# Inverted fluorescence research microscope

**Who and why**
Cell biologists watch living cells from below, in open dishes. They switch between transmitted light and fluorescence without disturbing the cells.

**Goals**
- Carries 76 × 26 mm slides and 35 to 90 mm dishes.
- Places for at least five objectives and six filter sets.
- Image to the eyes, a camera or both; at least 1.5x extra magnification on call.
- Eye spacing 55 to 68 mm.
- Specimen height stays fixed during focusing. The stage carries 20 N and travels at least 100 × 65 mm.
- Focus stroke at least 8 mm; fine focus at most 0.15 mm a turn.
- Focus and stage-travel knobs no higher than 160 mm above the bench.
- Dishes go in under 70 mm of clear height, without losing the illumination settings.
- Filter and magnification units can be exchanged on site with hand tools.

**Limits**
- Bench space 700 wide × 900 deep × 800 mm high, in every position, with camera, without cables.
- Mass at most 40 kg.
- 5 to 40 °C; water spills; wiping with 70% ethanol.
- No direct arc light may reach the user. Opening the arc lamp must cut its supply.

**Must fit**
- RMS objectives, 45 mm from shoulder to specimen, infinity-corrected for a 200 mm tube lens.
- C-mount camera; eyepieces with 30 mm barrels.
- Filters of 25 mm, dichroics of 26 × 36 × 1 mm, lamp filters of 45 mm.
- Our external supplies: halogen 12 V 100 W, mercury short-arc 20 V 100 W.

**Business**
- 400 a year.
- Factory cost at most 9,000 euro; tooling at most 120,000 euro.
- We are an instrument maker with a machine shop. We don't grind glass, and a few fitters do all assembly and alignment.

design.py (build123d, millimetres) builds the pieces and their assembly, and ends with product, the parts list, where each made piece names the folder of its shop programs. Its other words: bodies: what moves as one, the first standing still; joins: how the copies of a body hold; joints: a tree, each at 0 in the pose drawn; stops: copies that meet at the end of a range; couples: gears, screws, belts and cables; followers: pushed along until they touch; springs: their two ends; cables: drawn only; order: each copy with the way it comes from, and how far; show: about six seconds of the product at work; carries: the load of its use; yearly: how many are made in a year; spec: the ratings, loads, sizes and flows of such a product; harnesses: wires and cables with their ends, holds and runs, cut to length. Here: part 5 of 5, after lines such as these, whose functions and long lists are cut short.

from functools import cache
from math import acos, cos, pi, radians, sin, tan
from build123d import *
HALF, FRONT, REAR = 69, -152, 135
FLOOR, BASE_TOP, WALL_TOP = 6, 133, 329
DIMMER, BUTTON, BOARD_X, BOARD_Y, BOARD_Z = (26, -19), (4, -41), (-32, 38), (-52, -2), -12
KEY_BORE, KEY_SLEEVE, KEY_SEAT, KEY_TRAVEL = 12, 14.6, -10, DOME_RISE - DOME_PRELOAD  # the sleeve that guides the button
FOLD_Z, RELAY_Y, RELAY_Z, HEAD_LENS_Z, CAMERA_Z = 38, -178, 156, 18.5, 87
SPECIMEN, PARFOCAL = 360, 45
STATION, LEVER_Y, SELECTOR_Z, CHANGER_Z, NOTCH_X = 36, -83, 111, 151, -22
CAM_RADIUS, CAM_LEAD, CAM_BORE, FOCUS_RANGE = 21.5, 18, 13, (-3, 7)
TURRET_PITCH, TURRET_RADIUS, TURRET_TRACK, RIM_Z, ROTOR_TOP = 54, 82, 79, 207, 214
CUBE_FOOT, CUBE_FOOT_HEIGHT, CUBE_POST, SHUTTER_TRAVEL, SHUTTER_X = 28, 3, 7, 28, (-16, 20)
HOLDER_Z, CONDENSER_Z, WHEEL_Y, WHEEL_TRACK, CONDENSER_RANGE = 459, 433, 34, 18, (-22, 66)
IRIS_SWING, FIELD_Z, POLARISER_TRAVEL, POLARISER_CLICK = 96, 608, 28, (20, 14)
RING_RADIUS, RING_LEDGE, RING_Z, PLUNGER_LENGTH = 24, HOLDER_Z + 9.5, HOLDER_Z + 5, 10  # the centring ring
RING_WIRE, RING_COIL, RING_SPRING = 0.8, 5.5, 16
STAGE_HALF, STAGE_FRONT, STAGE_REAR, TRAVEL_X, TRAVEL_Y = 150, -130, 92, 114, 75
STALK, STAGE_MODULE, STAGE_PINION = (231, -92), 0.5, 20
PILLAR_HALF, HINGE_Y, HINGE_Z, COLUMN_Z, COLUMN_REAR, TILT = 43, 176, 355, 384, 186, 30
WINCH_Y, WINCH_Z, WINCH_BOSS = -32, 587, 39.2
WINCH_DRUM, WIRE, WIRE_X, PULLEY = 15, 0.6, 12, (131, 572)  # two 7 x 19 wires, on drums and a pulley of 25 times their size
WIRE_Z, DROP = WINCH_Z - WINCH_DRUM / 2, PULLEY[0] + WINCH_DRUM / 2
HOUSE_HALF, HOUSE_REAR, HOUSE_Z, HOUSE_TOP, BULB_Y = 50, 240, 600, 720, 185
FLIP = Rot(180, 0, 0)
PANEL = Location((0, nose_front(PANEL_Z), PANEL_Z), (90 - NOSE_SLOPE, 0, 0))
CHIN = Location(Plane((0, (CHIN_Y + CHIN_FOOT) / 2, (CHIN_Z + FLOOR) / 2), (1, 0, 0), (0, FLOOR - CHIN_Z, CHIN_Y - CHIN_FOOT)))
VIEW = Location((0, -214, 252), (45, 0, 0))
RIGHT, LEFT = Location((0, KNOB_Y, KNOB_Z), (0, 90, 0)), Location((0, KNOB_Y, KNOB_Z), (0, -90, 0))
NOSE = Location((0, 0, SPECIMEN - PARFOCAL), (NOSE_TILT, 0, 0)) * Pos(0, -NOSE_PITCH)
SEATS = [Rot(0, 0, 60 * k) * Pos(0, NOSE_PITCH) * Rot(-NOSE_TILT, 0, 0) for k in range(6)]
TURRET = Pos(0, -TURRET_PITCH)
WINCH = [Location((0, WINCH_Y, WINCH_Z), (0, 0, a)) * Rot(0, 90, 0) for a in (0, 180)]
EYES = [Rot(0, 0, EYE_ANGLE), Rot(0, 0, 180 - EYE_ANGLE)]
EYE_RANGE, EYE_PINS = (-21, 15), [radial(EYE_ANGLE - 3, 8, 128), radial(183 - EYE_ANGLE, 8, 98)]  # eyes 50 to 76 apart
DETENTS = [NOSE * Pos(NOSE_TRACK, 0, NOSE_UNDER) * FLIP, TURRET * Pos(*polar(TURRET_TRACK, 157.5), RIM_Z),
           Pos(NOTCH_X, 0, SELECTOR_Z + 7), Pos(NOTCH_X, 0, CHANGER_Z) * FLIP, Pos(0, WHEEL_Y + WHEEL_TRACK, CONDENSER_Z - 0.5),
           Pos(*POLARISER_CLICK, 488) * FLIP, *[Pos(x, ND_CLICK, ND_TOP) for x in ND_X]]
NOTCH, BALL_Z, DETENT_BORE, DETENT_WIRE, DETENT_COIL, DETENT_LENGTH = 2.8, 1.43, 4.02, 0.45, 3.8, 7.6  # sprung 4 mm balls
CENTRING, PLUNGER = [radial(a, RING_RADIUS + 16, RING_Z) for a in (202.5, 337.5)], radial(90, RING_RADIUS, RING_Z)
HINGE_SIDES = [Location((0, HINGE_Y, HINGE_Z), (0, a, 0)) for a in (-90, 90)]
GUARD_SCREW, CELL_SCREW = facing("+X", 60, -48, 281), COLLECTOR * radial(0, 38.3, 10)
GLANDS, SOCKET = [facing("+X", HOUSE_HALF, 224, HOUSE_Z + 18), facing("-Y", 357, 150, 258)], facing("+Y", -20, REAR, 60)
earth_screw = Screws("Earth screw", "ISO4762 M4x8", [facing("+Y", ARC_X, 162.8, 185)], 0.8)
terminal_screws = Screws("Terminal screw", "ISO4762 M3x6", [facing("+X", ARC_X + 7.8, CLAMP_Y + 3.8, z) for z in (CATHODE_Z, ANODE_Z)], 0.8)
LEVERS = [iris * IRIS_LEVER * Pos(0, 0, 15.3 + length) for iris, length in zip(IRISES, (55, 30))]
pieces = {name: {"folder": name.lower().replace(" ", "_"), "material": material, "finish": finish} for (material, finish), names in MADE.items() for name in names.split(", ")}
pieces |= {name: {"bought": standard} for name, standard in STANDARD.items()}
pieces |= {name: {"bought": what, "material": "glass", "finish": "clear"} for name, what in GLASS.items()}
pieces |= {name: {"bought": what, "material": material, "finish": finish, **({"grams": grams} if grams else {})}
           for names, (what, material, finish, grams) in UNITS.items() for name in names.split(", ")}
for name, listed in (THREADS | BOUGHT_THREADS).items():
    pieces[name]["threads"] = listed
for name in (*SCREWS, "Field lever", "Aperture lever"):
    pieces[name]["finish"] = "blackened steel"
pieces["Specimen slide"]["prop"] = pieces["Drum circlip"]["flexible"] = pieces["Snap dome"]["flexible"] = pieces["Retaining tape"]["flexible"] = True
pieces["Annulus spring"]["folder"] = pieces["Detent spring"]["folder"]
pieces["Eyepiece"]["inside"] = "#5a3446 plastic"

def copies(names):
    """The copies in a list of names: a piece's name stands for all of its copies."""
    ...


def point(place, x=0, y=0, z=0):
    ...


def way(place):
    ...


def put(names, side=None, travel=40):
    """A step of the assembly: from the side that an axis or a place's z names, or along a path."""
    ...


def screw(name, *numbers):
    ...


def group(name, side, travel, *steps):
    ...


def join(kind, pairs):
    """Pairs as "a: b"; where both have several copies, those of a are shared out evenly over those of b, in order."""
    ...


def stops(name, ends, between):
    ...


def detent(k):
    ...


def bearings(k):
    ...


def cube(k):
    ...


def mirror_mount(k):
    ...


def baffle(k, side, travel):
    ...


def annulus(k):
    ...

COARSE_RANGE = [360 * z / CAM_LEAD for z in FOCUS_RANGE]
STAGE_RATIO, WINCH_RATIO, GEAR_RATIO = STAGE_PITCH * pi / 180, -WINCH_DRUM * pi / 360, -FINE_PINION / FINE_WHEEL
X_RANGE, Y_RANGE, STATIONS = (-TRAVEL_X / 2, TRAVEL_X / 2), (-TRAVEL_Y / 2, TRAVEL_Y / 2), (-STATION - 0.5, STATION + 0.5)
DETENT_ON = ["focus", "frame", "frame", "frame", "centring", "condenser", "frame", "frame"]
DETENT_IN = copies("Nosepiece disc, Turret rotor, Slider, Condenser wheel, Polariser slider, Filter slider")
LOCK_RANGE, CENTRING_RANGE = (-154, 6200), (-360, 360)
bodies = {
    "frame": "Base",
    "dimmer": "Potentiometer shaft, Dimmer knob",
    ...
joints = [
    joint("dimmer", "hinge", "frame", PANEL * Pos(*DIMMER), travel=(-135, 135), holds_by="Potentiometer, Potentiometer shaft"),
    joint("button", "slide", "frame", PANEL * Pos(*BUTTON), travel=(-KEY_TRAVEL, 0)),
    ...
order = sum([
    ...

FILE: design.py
    group("relay", "-Y", 20, put("Relay mount"), put("Relay lens", "-Z"), put("Relay mirror", "-Y")), screw("Relay screw"),
    group("nose", "-Y", 70, put("Nose"), put("Chin plate", CHIN), screw("Chin screw"), mirror_mount(2)), put("Nose lower screw", [[0, 27, 0], [0, 0, 125]]), screw("Nose upper screw"),
    group("panel", PANEL, 30, put("Panel"), put("Label strip", PANEL), put("Lamp button", PANEL * FLIP),
          group("board", PANEL * FLIP, 30, put("Dimmer board"), put("Potentiometer, Potentiometer shaft", PANEL), put("Snap dome", PANEL), put("Retaining tape", PANEL)),
          put("Board screw", PANEL * FLIP, 12), put("Dimmer knob", PANEL)),
    screw("Panel screw"), put("Panel window", PANEL), put("Rear wall", "+Z"), put("Rear wall screw", [[0, 0, 26], [0, -60, 0]]),
    group("selector", [[0, 0, 60], [-150, 0, 0]], 0, put("Deck plate"), put("Tube lens", "-Z"), put("Guide rail-1, Guide block-1", "-Z"), screw("Selector rail screw"),
          put("Slider-1", "-Z"), screw("Selector screw"), put("Camera prism, Splitter prism, Clear prism", "-Z"), detent(3)),
    screw("Deck plate screw"), put("Outrigger, Port cap", "+Y"), screw("Outrigger screw"), put("Foot", "-Z"),
    group("changer", "-X", 150, put("Changer tray"), put("Guide rail-2, Guide block-2", "+Z", 60), screw("Changer rail screw"), put("Slider-2", "+Z", 60), screw("Changer screw"),
          put("Changer lens 2x, Changer lens 1.6x", "+Z", 60), detent(4), put("Changer lid", "+Z"), screw("Changer lid screw")),
    screw("Lower deck screw"), put("Slider knob, Slot blank", "+X"), screw("Slider knob screw"),
    group("turret", "-X", 165, put("Turret housing"), put("Axle spacer-2", "-Z", 15),
          group("rotor", "-Z", 60, put("Turret rotor"), bearings(2), put("Cube stop pin", "+Z", 15), *[cube(k) for k in range(1, 7)], screw("Cube screw", 7, 8)),
          put("Axle-2", "-Z"), detent(2), put("Hatch", "+X"), screw("Hatch screw"), put("Drip ring", "+Z"),
          group("shutter", [[0, 10, 0], [0, 0, -50]], 0, put("Shutter"), put("Shutter knob", "+X")), put("Shutter washer", "+Y", 10), screw("Shutter screw")),
    screw("Upper deck screw"), put("Focus post", "+X"), screw("Post screw"), put("Post dowel", "+X"), put("Focus rail", "+X"), screw("Focus rail screw"), put("Focus block", "+Z", 90),
    put("Focus slide", "+X"), screw("Focus block screw"),
    group("nosepiece", "+Z", 70, put("Nosepiece arm"), put("Prism slider", "+X", 80), put("Spill guard", "+X", 15), put("Guard screw", "+X"), put("Axle spacer-1", NOSE),
          group("disc", NOSE, 20, put("Nosepiece disc"), bearings(1)), put("Axle-1", NOSE), detent(1)),
    screw("Nosepiece arm screw"), put("Arm dowel", "+X"), put("Skirt", "+X", 45), screw("Skirt screw"), put("Screw cover", "+X"),
    put("Focus cover", "+X", 45), screw("Focus cover screw"), screw("Focus cover rear screw"),
    *[put(name, NOSE * seat, 10) for name, seat in zip(("Objective 10x", "Objective 20x", "Objective 40x", "Nosepiece cap-1", "Nosepiece cap-2", "Objective 4x"), SEATS)],
    group("stage", "+Z", 40, put("Stage base"), put("X way-1, X runner-1", "+Z"), put("X way-2, X runner-2", "+Z"), screw("X way screw"), put("X stop pin", "+Z"),
          group("middle", "+Z", 20, put("Stage middle"), put("Y way-1, Y runner-1", "+Z"), put("Y way-2, Y runner-2", "+Z"), screw("Y way screw"), put("Y stop pin", "+Z")),
          screw("X runner screw"), screw("X gib screw"),
          group("stalk", "-Z", 30, put("Stalk"), put("Stalk bush-1", "-Z"), put("Stalk bush-2", "+Z"), put("Rack shoe", "+Z")), screw("Rack shoe screw"),
          put("X rack", "+X", 150), screw("X rack screw"), group("x drive", "+Z", 245, put("Outer shaft"), put("X pinion", "+Z")),
          put("X washer", "-Z"), put("X knob", "-Z"), screw("X knob screw"), put("Top bush", "+Z"),
          group("y drive", "+Z", 270, put("Y pinion"), put("Drag ring-2", "-Z", 10), put("Inner shaft", "-Z")), put("Y knob", "-Z"), screw("Y knob screw"), put("Stage top", "+Z"), screw("Y runner screw"),
          screw("Y gib screw"), put("Stage lock-1", "-Z"), put("Stage lock-2", "+Z"),
          group("wing", "+Z", 30, put("Stage wing"), put("Y rack", "-Z"), screw("Y rack screw")), screw("Stage wing screw")),
    screw("Stage screw"), put("Stage insert", "+Z", 10), put("Hinge block", "+Y"), screw("Hinge block screw"), put("Tilt damper, Damper rod", "+Z"),
    group("column", "+Z", 60, put("Column"), put("Pulley", "+Y", 70), put("Pulley pin", "+X", 90), put("Guide rail-3, Guide block-3", "-Y"), screw("Condenser rail screw"),
          put("Condenser holder", "-Y"), screw("Holder screw"), put("Column cover", "+Y"), screw("Column cover screw")),
    put("Hinge pin", "+X", 90), *[put(f"{name}-{k + 1}", side) for name in ("Hinge washer", "Hinge bush", "Pin cover") for k, side in enumerate(HINGE_SIDES)],
    *[put(name, [[0, -30, 0], [0, 0, 20]]) for name in ("Centring spring", "Plunger")], put("Centring ring", "+Z", 15),
    group("polariser", "+Z", 10, put("Polariser housing"), group("polariser slider", "+Z", 10, put("Polariser slider"), put("Polariser", "+Z"), put("Polariser pin", "-X")), detent(6)),
    put("Polariser cap", "+Z", 10), screw("Polariser screw"),
    group("condenser", [[0, 0, -12], [0, -130, 0]], 0, put("Condenser plate"), put("Condenser neck", "+Z"), put("Iris case-2, Iris ring-2", "-Z"), put("Axle spacer-3", "-Z"),
          group("wheel", "-Z", 15, put("Condenser wheel"), bearings(3), *[annulus(k) for k in (1, 2, 3)], screw("Annulus screw")), put("Axle-3", "-Z"), detent(5),
          put("Condenser front", "-Z"), screw("Condenser screw"), group("barrel", "-Z", 15, put("Condenser barrel"), put("Condenser lens", "-Z")),
          put("Aperture lever", LEVERS[1]), put("Lever knob-2", LEVERS[1])),
    screw("Condenser clamp screw"), *[put(f"Centring screw-{k + 1}", place, 25) for k, place in enumerate(CENTRING)],
    group("lamp head", "+Z", 30, put("Lamp head"), put("Head mirror", "-Z", 95), put("Winch bush-1", "+X"), put("Winch bush-2", "-X"), put("Winch washer", "-Z"), put("Winch drum", "-Z"),
          put("Winch shaft", "+X", 170), screw("Winch drum screw"), put("Condenser knob-1", "+X", 55), put("Condenser knob-2", "-X", 55),
          group("field stop", "-Z", 50, put("Field tube"), put("Field lens", "-Z"), put("Iris case-1, Iris ring-1", "+Z"), put("Head floor", "-Z"), screw("Field tube screw")),
          screw("Head floor screw"), put("Field lever", LEVERS[0], 60), put("Lever knob-1", LEVERS[0])),
    screw("Head screw"), put("Filter holder-1, Filter holder-2", "+Z", 70),
    *[group(f"filter {k}", "+Z", 70, put(f"Filter holder-{k + 2}"), put(f"Lamp filter-{k}", "+Y")) for k in (1, 2)],
    group("halogen", "+Y", 20, put("Halogen house"), group("halogen collar", "-Y", 10, put("Halogen collar"), put("Halogen collector", "+Y")), screw("Halogen collar screw"),
          put("Lampholder", "+Y", 70), screw("Lampholder screw"), baffle(3, "+Y", 100), screw("Roof baffle screw"), put("Inlet baffle", "-Z"), screw("Inlet baffle screw"),
          put("Halogen bulb", [[0, 0, 10], [0, 70, 0]]), put("Halogen gland", "+X"), put("Halogen cover", "+Y"), screw("Halogen cover screw")),
    screw("Halogen clamp screw"),
    group("illuminator", "+Y", 130, put("Illuminator arm"), group("spigot", "-Y", 15, put("Illuminator spigot"), put("Illuminator lens", "+Y")), put("Illuminator mirror", "-Z", 55),
          *[group(f"density {k}", "-Z", 55, put(f"Filter slider-{k}"), put(f"Density filter-{k}", "+X")) for k in (1, 2)],
          group("leg", "-Z", 10, put("Upper leg"), put("Lower leg", "-Z"), put("Levelling foot", "-Z"), put("Illuminator floor", "+Z"), screw("Leg screw")),
          screw("Illuminator floor screw"), detent(7), detent(8), put("Collar", "+X"), screw("Collar screw"), put("Lens array", "+X")),
    put("Illuminator screw", [[0, 17, 0], [0, 0, -50]]),
    group("mercury", "+X", 20, put("Mercury house"), put("Socket pin", "-Y"), baffle(1, "+Z", 165), screw("Floor baffle screw"),
          group("collector", "-X", 50, put("Collector"), group("cell", "+X", 35, put("Lens cell"), put("Collector lens", "+X")), put("Collector knob", CELL_SCREW, 25)),
          screw("Collector screw"),
          group("reflector", "+X", 10, put("Reflector cover"), put("Mirror cell", "-X"), screw("Mirror pull screw"), screw("Mirror push screw"), put("Rear mirror", "-X")), screw("Reflector screw"),
          group("mercury cap", "+Z", 40, put("Mercury cap"), baffle(2, "-Z", 30), screw("Cap baffle screw")), screw("Mercury cap screw"),
          group("socket section", "-Y", 70, put("Socket section"), put("Mercury gland", "-Y"), put("Interlock switch", "+Y"), screw("Interlock screw"), put("Arc spring", "+Y"),
                group("carrier", "+Y", 15, put("Burner carrier"), put("Insulator", "+Y"), screw("Insulator screw"), put("Burner clamp", "+Y")),
                put("Carrier washer", "+Y"), screw("Carrier screw"), put("Arc knob", "-Y"), put("Mercury burner", "-Z", 90), put("Anode clamp", "-Z", 20), screw("Burner screw"),
                screw("Terminal screw"), screw("Earth screw")),
          screw("Socket section screw")),
    screw("Collar clamp screw"), put("Camera port", "-X"), screw("Port screw"),
    group("camera", "-X", 15, put("Camera adapter"), put("Camera", "-X")), screw("Adapter clamp screw"),
    group("viewing head", VIEW, 15, put("Head body"), group("head dovetail", VIEW * FLIP, 10, put("Head dovetail"), put("Head lens", VIEW)), screw("Head dovetail screw"),
          group("binocular", VIEW, 15, put("Hinge tube"), put("Eye stop pin-2", VIEW * EYE_PINS[1]), put("Left prism housing", VIEW, 70), put("Eye stop pin-1", VIEW * EYE_PINS[0]),
                put("Right prism housing", VIEW, 100), put("Eye washer", VIEW), put("Hinge cap", VIEW),
                *[put(name, [point(Rot(*VIEW.orientation) * eye, x=27.5), point(Rot(*VIEW.orientation), z=-60)]) for name, eye in zip(("Eye prism", "Eye splitter"), EYES)],
                put("Right prism, Left prism", VIEW * FLIP, 60), put("Prism cover", VIEW * FLIP), screw("Prism cover screw"),
                put("Eyepiece seat", VIEW), screw("Collimating screw"), put("Eyepiece sleeve, Dioptre ring", VIEW))),
    screw("Head clamp screw"), put("Eyepiece", VIEW), put("Specimen slide", "+Z", 10),
], [])


def end(on, by, at, out, **more):
    return {"on": on, "by": by, "at": list(at), "out": way(out), **more}


def act(name, joint_name, grip, at, by, *curve):
    """The curve is the hand's force in N, or its torque in N mm on a knob."""
    return {"act": name, "joint": joint_name, "from": curve[0][0], "to": curve[-1][0], "grip": grip, "at": point(at), "hold": "Base-1",
            "by": [copies(cause) if ", " in cause else cause for cause in by], "curve": [list(p) for p in curve], "source": "worked"}


def breakaway(turn):
    """A greased O-ring that has rested holds three times its running torque."""
    return (0, 15), (2, 45), (6, 15), (turn, 15)


def click(step, drag, peak, width):
    return (0, drag), (width / 4, peak), (width, drag), (step - width, drag), (step - width / 4, -peak / 3), (step, drag)


harnesses = [
    {"name": "Dimmer", "after": "@panel",
     "ends": {"board": {"board": "Dimmer board-1", "ref": "J1"}, "socket": end("Control socket-1", "lead", point(SOCKET, z=-14), "-Y", row=[1, 0, 0], pitch=2.5)},
     "holds": {name: {"by": "tape", "on": "Base-1", "at": [-48, y, FLOOR + 10], "along": [0, 1, 0]} for name, y in (("front", -70), ("rear", 40))},
     "runs": [{"via": ["board", 200, [-40, -146, 70], "front", 115, "rear", 105, "socket"], "cover": "ties"}],
     "wires": [[net, f"board.{k + 1}", f"socket.{k + 1}", f"AWG24 {colour}", 0.1] for k, (net, colour) in enumerate(zip(("+12V", "GND", "SET", "ON"), ("red", "black", "yellow", "white")))]},
    {"name": "Halogen", "after": "Halogen gland-1",
     "ends": {"holder": end("Lampholder-1", "spring", (0, BULB_Y + 8.5, HOUSE_Z + 12), "+Y", row=[1, 0, 0], pitch=4),
              "strip": {"by": "strip", "at": point(GLANDS[0], z=-12), "along": [1, 0, 0], "body": "tilt"},
              "supply": {"by": "open", "at": point(GLANDS[0], z=14), "out": [-1, 0, 0], "body": "tilt"}},
     "holds": {"gland": {"by": "Halogen gland-1", "at": point(GLANDS[0]), "along": [1, 0, 0]}},
     "runs": [["holder", 60, "strip", 12, "gland", 14, "supply"]],
     "wires": [[net, f"holder.{k + 1}", f"strip.{k + 1}", "1 mm2 PTFE white", 8.3] for k, net in enumerate(("12V", "0V"))],
     "cables": [{"kind": "2x1 silicone cable", "d": 5.6, "from": "strip", "to": "supply", "cores": [["12V", "1", "1", "white", 8.3], ["0V", "2", "2", "white", 8.3]]}]},
    {"name": "Mercury", "after": "Earth screw-1",
     "ends": {**{name: end(clamp, "ring M3", point(place, z=-0.8), "-Y", row=[1, 0, 0], fitted_in_place=True)
                 for name, clamp, place in zip(("cathode", "anode"), ("Burner clamp-1", "Anode clamp-1"), terminal_screws.places)},
              "earth": end("Socket section-1", "ring M4", point(earth_screw.places[0], z=-0.8), "+Z", row=[0, 1, 0], fitted_in_place=True),
              "interlock": end("Interlock switch-1", "solder", (365, 166, 220), "+X", row=[0, 0, 1], pitch=5),
              "strip": {"by": "strip", "at": point(GLANDS[1], z=-10), "along": [0, -1, 0]},
              "supply": {"by": "open", "at": [445, 125, 232], "out": [-0.9, -0.44, 0]}},
     "holds": {"gland": {"by": "Mercury gland-1", "at": point(GLANDS[1]), "along": [0, -1, 0]}},
     "runs": [["anode", 80, "strip"], ["cathode", 55, "strip"], ["earth", 80, "strip"], ["interlock", 50, "strip"], ["strip", 10, "gland", 125, [385, 113, 238], "supply"]],
     "wires": [["ARC+", "anode.1", "strip.1", "0.75 mm2 PTFE red", 5], ["ARC-", "cathode.1", "strip.2", "0.75 mm2 PTFE blue", 5],
               ["LOCK A", "interlock.1", "strip.3", "AWG24 PTFE white", 0.1], ["LOCK B", "interlock.2", "strip.4", "AWG24 PTFE black", 0.1],
               ["PE", "earth.1", "strip.5", "0.75 mm2 PTFE green-yellow"]],
     "cables": [{"kind": "5x0.75 silicone cable", "d": 8, "from": "strip", "to": "supply",
                 "cores": [["ARC+", "1", "1", "red", 5], ["ARC-", "2", "2", "blue", 5], ["LOCK A", "3", "3", "white", 0.1], ["LOCK B", "4", "4", "black", 0.1],
                           ["PE", "5", "5", "green-yellow"]]}]},
    {"name": "Camera",
     "ends": {"camera": end("Camera-1", "USB-C", (-205, 41, CAMERA_Z), "+Y", row=[1, 0, 0]), "computer": {"by": "open", "at": [-205, 91, CAMERA_Z], "out": [0, -1, 0]}},
     "runs": [["camera", 30, "computer"]], "cables": [{"kind": "USB cable", "d": 4, "from": "camera", "to": "computer", "amps": 0.8}]},
]

acts = [
    act("key press", "button", "Lamp button-1", PANEL * Pos(*BUTTON, 2.5), ["Snap dome-1"], (0, 1.3), (-0.05, 2.2), (-0.12, 2.5), (-0.2, 2.3), (-0.28, 1.7), (-KEY_TRAVEL, 4)),
    act("tilt the pillar back", "tilt", "Column-1", Pos(-28, REAR, 530), ["Hinge washer-1", "Hinge washer-1, Column"], (0, 43), (10, 33), (20, 23), (TILT, 12)),
    act("lift", "specimen", "Specimen slide-1", Pos(38, 0, SPECIMEN + 0.5), [], (0, 0.05), (70, 0.05)),
    act("turn the nosepiece", "nosepiece", "Nosepiece disc-1", NOSE * Pos(-46, 0, -7), ["Detent spring-1", "Detent ball-1, Nosepiece disc"], *click(60, 25, 200, 2)),
    act("coarse focus", "coarse", "Coarse grip-1", RIGHT * Pos(-27, 0, 88), ["Tension washer-1", "Tension washer, Coarse drum"], (COARSE_RANGE[0], 330), (COARSE_RANGE[1], 330)),
    act("fine focus", "fine", "Fine knob-1", RIGHT * Pos(-18, 0, 110), ["Drag ring-1, Fine knob-1"], *breakaway(360)),
    act("move the stage in X", "x knob", "X knob-1", Pos(STALK[0] + 14, STALK[1], 128), ["X washer-1", "X washer, X knob"], (0, 40), (600, 40)),
    act("move the stage in Y", "y knob", "Y knob-1", Pos(STALK[0] + 12, STALK[1], 102), ["Drag ring-2, Top bush"], *breakaway(400)),
    act("set the condenser's height", "winch", "Condenser knob-1", WINCH[0] * Pos(-16, 0, 82), ["Winch washer-1", "Winch washer-1, Winch drum-1"], (0, 300), (-300, 300)),
    act("turn the cube turret", "turret", "Turret rotor-1", TURRET * Pos(TURRET_RADIUS, 0, RIM_Z - 3), ["Detent spring-2", "Detent ball-2, Turret rotor"], *click(45, 40, 380, 1)),
    act("shut the shutter", "shutter", "Shutter knob-1", Pos(65, 30, 247), ["Shutter washer-1", "Shutter washer-1, Shutter"], (0, 10), (SHUTTER_TRAVEL, 10)),
    act("send the image to the camera", "selector", "Slider knob-1", Pos(78, LEVER_Y, SELECTOR_Z + 3.5), ["Detent spring-3", "Detent ball-3, Slider-1"], *click(STATION, 1, 4.8, 1.4)),
]

product = {
    "name": "Inverted fluorescence research microscope",
    "yearly": 400,
    "pieces": pieces,
    "bodies": {name: copies(names) for name, names in bodies.items()},
    "joins": [
        *join("press", "Focus bush, Left bush, Rocker stud, Cam stop pin: Base; Follower pin, Lifting pin: Rocker; "
              "Fine pinion: Fine shaft; Reducer wheel: Reducer pinion; Output wheel: Cam tube; X stop pin: Stage base; "
              "Bearing outer ring: Nosepiece disc, Turret rotor, Condenser wheel; Y stop pin: Stage middle; Stalk bush, Top bush: Stalk; X pinion: Outer shaft; Y pinion: Inner shaft; "
              "Eye stop pin: Hinge tube; Hinge pin, Pulley pin: Column; Polariser pin: Polariser slider; Illuminator spigot: Illuminator arm; "
              "Roller inner ring: Follower pin; Post dowel: Rear wall; Arm dowel: Nosepiece arm; Cube stop pin: Turret rotor; Socket pin: Mercury house; "
              "Baffle standoff: Lamp baffle; Dimmer knob: Potentiometer shaft"),
        *join("press", "Halogen bulb: Lampholder"),  # its pins are gripped by sprung contacts
        # The glass near either lamp is set in ceramic cement
        *join("glue", "Foot: Nose, Base, Outrigger, Nose, Base, Outrigger; Label strip, Panel window: Panel; Screw cover: Skirt; Fold mirror: Mirror mount; Relay lens, Relay mirror: Relay mount; "
              "Tube lens: Deck plate; Camera prism, Splitter prism, Clear prism: Slider-1; Changer lens 2x, Changer lens 1.6x: Slider-2; Coarse grip: Coarse drum, Coarse hub; "
              "Dichroic mirror: Cube; Excitation filter: Cube; Barrier filter: Cube; Pin cover: Hinge block; Head mirror: Lamp head; Field lens, Iris case-1: Field tube; "
              "Iris case-2: Condenser plate; Lamp filter: Filter holder-3, Filter holder-4; Halogen collector: Halogen collar; Phase annulus: Annulus cell; "
              "Condenser lens: Condenser barrel; Polariser: Polariser slider; Illuminator lens: Illuminator spigot; Illuminator mirror: Illuminator arm; Density filter: Filter slider; "
              "Lens array: Collar; Collector lens: Lens cell; Rear mirror: Mirror cell; Head lens: Head dovetail; Eye prism, Right prism: Right prism housing; "
              "Eye splitter, Left prism: Left prism housing; Shutter knob: Shutter; Slot blank: Base; Condenser knob: Winch shaft; Drip ring: Turret housing; "
              "Retaining tape: Dimmer board; Snap dome: Retaining tape"),
        # Thread locker, on threads that stand at a setting or are turned by use, and retaining compound on the lay pins, the stalk and the damper
        *join("glue", "Lever knob: Field lever, Aperture lever; Detent body: Nosepiece arm, Turret housing, Deck plate, Changer tray, Condenser plate, "
              "Polariser housing, Illuminator arm, Illuminator arm; Shutter screw: Turret housing; Hinge tube: Head body; Carrier screw: Socket section; Lay pin: Coarse drum; "
              "Clutch nut: Cam hub; Hinge bush, Tilt damper: Hinge block; Stalk: Rack shoe"),
        *join("snap", "Port cap: Rear wall"),
        *join("solder", "Potentiometer: Dimmer board"),
        *join("rests", "Stage insert: Stage top; Filter holder: Lamp head; Eyepiece: Dioptre ring, Eyepiece sleeve"),
    ],
    "joints": joints,
    "stops": [
        *stops("coarse", COARSE_RANGE, "Cam, Cam stop pin"),  # the pin stops what the coarse and the fine knob turn together
        *stops("clutch", COARSE_RANGE, "Cam, Cam stop pin"), *stops("x lock", LOCK_RANGE[:1], "Stage lock-1, Stage middle"), *stops("y lock", LOCK_RANGE[:1], "Stage lock-2, Stage middle"),
        *stops("selector", STATIONS, "Slider knob-1, Base"), *stops("changer", STATIONS, "Slider knob-2, Changer tray"),
        *stops("stage x", X_RANGE, "Stage middle, X stop pin"), *stops("stage y", Y_RANGE, "Stage top, Y stop pin"), *stops("tilt", (0, TILT), "Column, Hinge block"),
        *stops("condenser", CONDENSER_RANGE, "Condenser holder, Column"), *stops("shutter", (0, SHUTTER_TRAVEL), "Shutter, Shutter screw-1"),
        *stops("polariser", (-POLARISER_TRAVEL, 0), "Polariser slider, Polariser housing"), *stops("button", [0], "Lamp button, Panel"),
        *stops("right eye", EYE_RANGE, "Right prism housing, Eye stop pin-1"), *stops("left eye", [-a for a in EYE_RANGE], "Left prism housing, Eye stop pin-2"),
    ],
    "couples": [
        {"follows": "lay 1", "drive": "fine", "ratio": GEAR_RATIO, "between": copies("Reducer wheel-1, Fine pinion")},
        {"follows": "lay 2", "drive": "lay 1", "ratio": GEAR_RATIO, "between": copies("Reducer wheel-2, Reducer pinion-1")},
        {"follows": "lay 3", "drive": "lay 2", "ratio": GEAR_RATIO, "between": copies("Reducer wheel-3, Reducer pinion-2")},
        {"follows": "cam", "drive": "lay 3", "ratio": GEAR_RATIO, "between": copies("Output wheel, Reducer pinion-3")},
        {"follows": "stage x", "drive": "x knob", "ratio": -STAGE_RATIO, "between": copies("X rack, X pinion")},
        {"follows": "stage y", "drive": "y knob", "ratio": -STAGE_RATIO, "between": copies("Y rack, Y pinion")},
        {"follows": "condenser", "drive": "winch", "ratio": WINCH_RATIO, "cable": True},
    ],
    "followers": [
        {"joint": "rocker", "between": copies("Roller outer ring, Cam"), "toward": -1},
        {"joint": "focus", "between": copies("Focus slide, Lifting pin"), "toward": -1},
        {"joint": "centring.slide", "between": copies("Centring ring, Centring screw-1"), "toward": -1},
        {"joint": "centring.turn", "between": copies("Centring ring, Centring screw-2"), "toward": -1},
        {"joint": "plunger", "between": copies("Plunger, Centring ring"), "toward": -1},
        {"joint": "damper", "between": copies("Damper rod, Column"), "toward": 1},
        *[{"joint": f"ball {k + 1}", "between": [f"Detent ball-{k + 1}", notched], "toward": -1} for k, notched in enumerate(DETENT_IN)],
    ],
    "springs": [{"copy": f"Detent spring-{k + 1}", "from": [on, point(place, z=BALL_Z + 9)], "to": [f"ball {k + 1}", point(place, z=BALL_Z + 1.4)]}
                for k, (on, place) in enumerate(zip(DETENT_ON, DETENTS))]
    + [{"copy": "Centring spring-1", "from": ["condenser", point(PLUNGER, z=PLUNGER_LENGTH + RING_SPRING)], "to": ["plunger", point(PLUNGER, z=PLUNGER_LENGTH)]}],
    # Either wire carries the condenser alone
    "cables": [{"d": WIRE, "finish": "steel", "through": [
        ["winch", [30 * s, WINCH_Y, WIRE_Z], [-0.11 * s, 1, 0]], ["tilt", [15.2 * s, 102, WIRE_Z], [-0.11 * s, 1, 0]], ["tilt", [WIRE_X * s, PULLEY[0], WIRE_Z], [0, 1, 0]],
        ["tilt", [WIRE_X * s, DROP, PULLEY[1]], [0, 0, -1]], ["tilt", [WIRE_X * s, DROP, 545], [0, 0, -1]], ["condenser", [WIRE_X * s, DROP, HOLDER_Z + 8], [0, 0, -1]]]} for s in (1, -1)],
    "harnesses": harnesses,
    "order": order,
    "carries": [{"on": ["Stage top-1"], "newtons": 20}],
    "spec": {
        "size": [None, 668, HOUSE_TOP], "grams": 35700, "acts": acts,
        "volts": 20, "watts": 200,  # two fused supplies outside the stand: 12 V 100 W, and 20 V 100 W with its ignition pulse
        "mates": [["Nosepiece disc-1", "RMS nosepiece"], ["Camera adapter-1", "C-mount male"]], "wetted": ["Stage insert-1"], "meets": ["water", "ethanol"], "range_c": [5, 40],
        "work": [{"drive": "coarse", "by": "hand", "out": "focus", "travel": FOCUS_RANGE[1] - FOCUS_RANGE[0], "newtons": 10},
                 {"drive": "x knob", "by": "finger", "out": "stage x", "travel": TRAVEL_X, "newtons": 3},
                 {"drive": "y knob", "by": "finger", "out": "stage y", "travel": TRAVEL_Y, "newtons": 3}],
    },
    "show": [
        {"move": {"tilt": TILT}, "seconds": 1}, {"move": {"tilt": 0}, "seconds": 1}, {"light": True, "move": {"dimmer": 100, "turret": 45, "nosepiece": 60}, "seconds": 1},
        {"move": {"coarse": 60, "winch": -300}, "seconds": 1}, {"move": {"x knob": 400, "y knob": 300}, "seconds": 1.5}, {"move": {"coarse": 0, "fine": 360, "selector": STATION}, "seconds": 1},
    ],
}
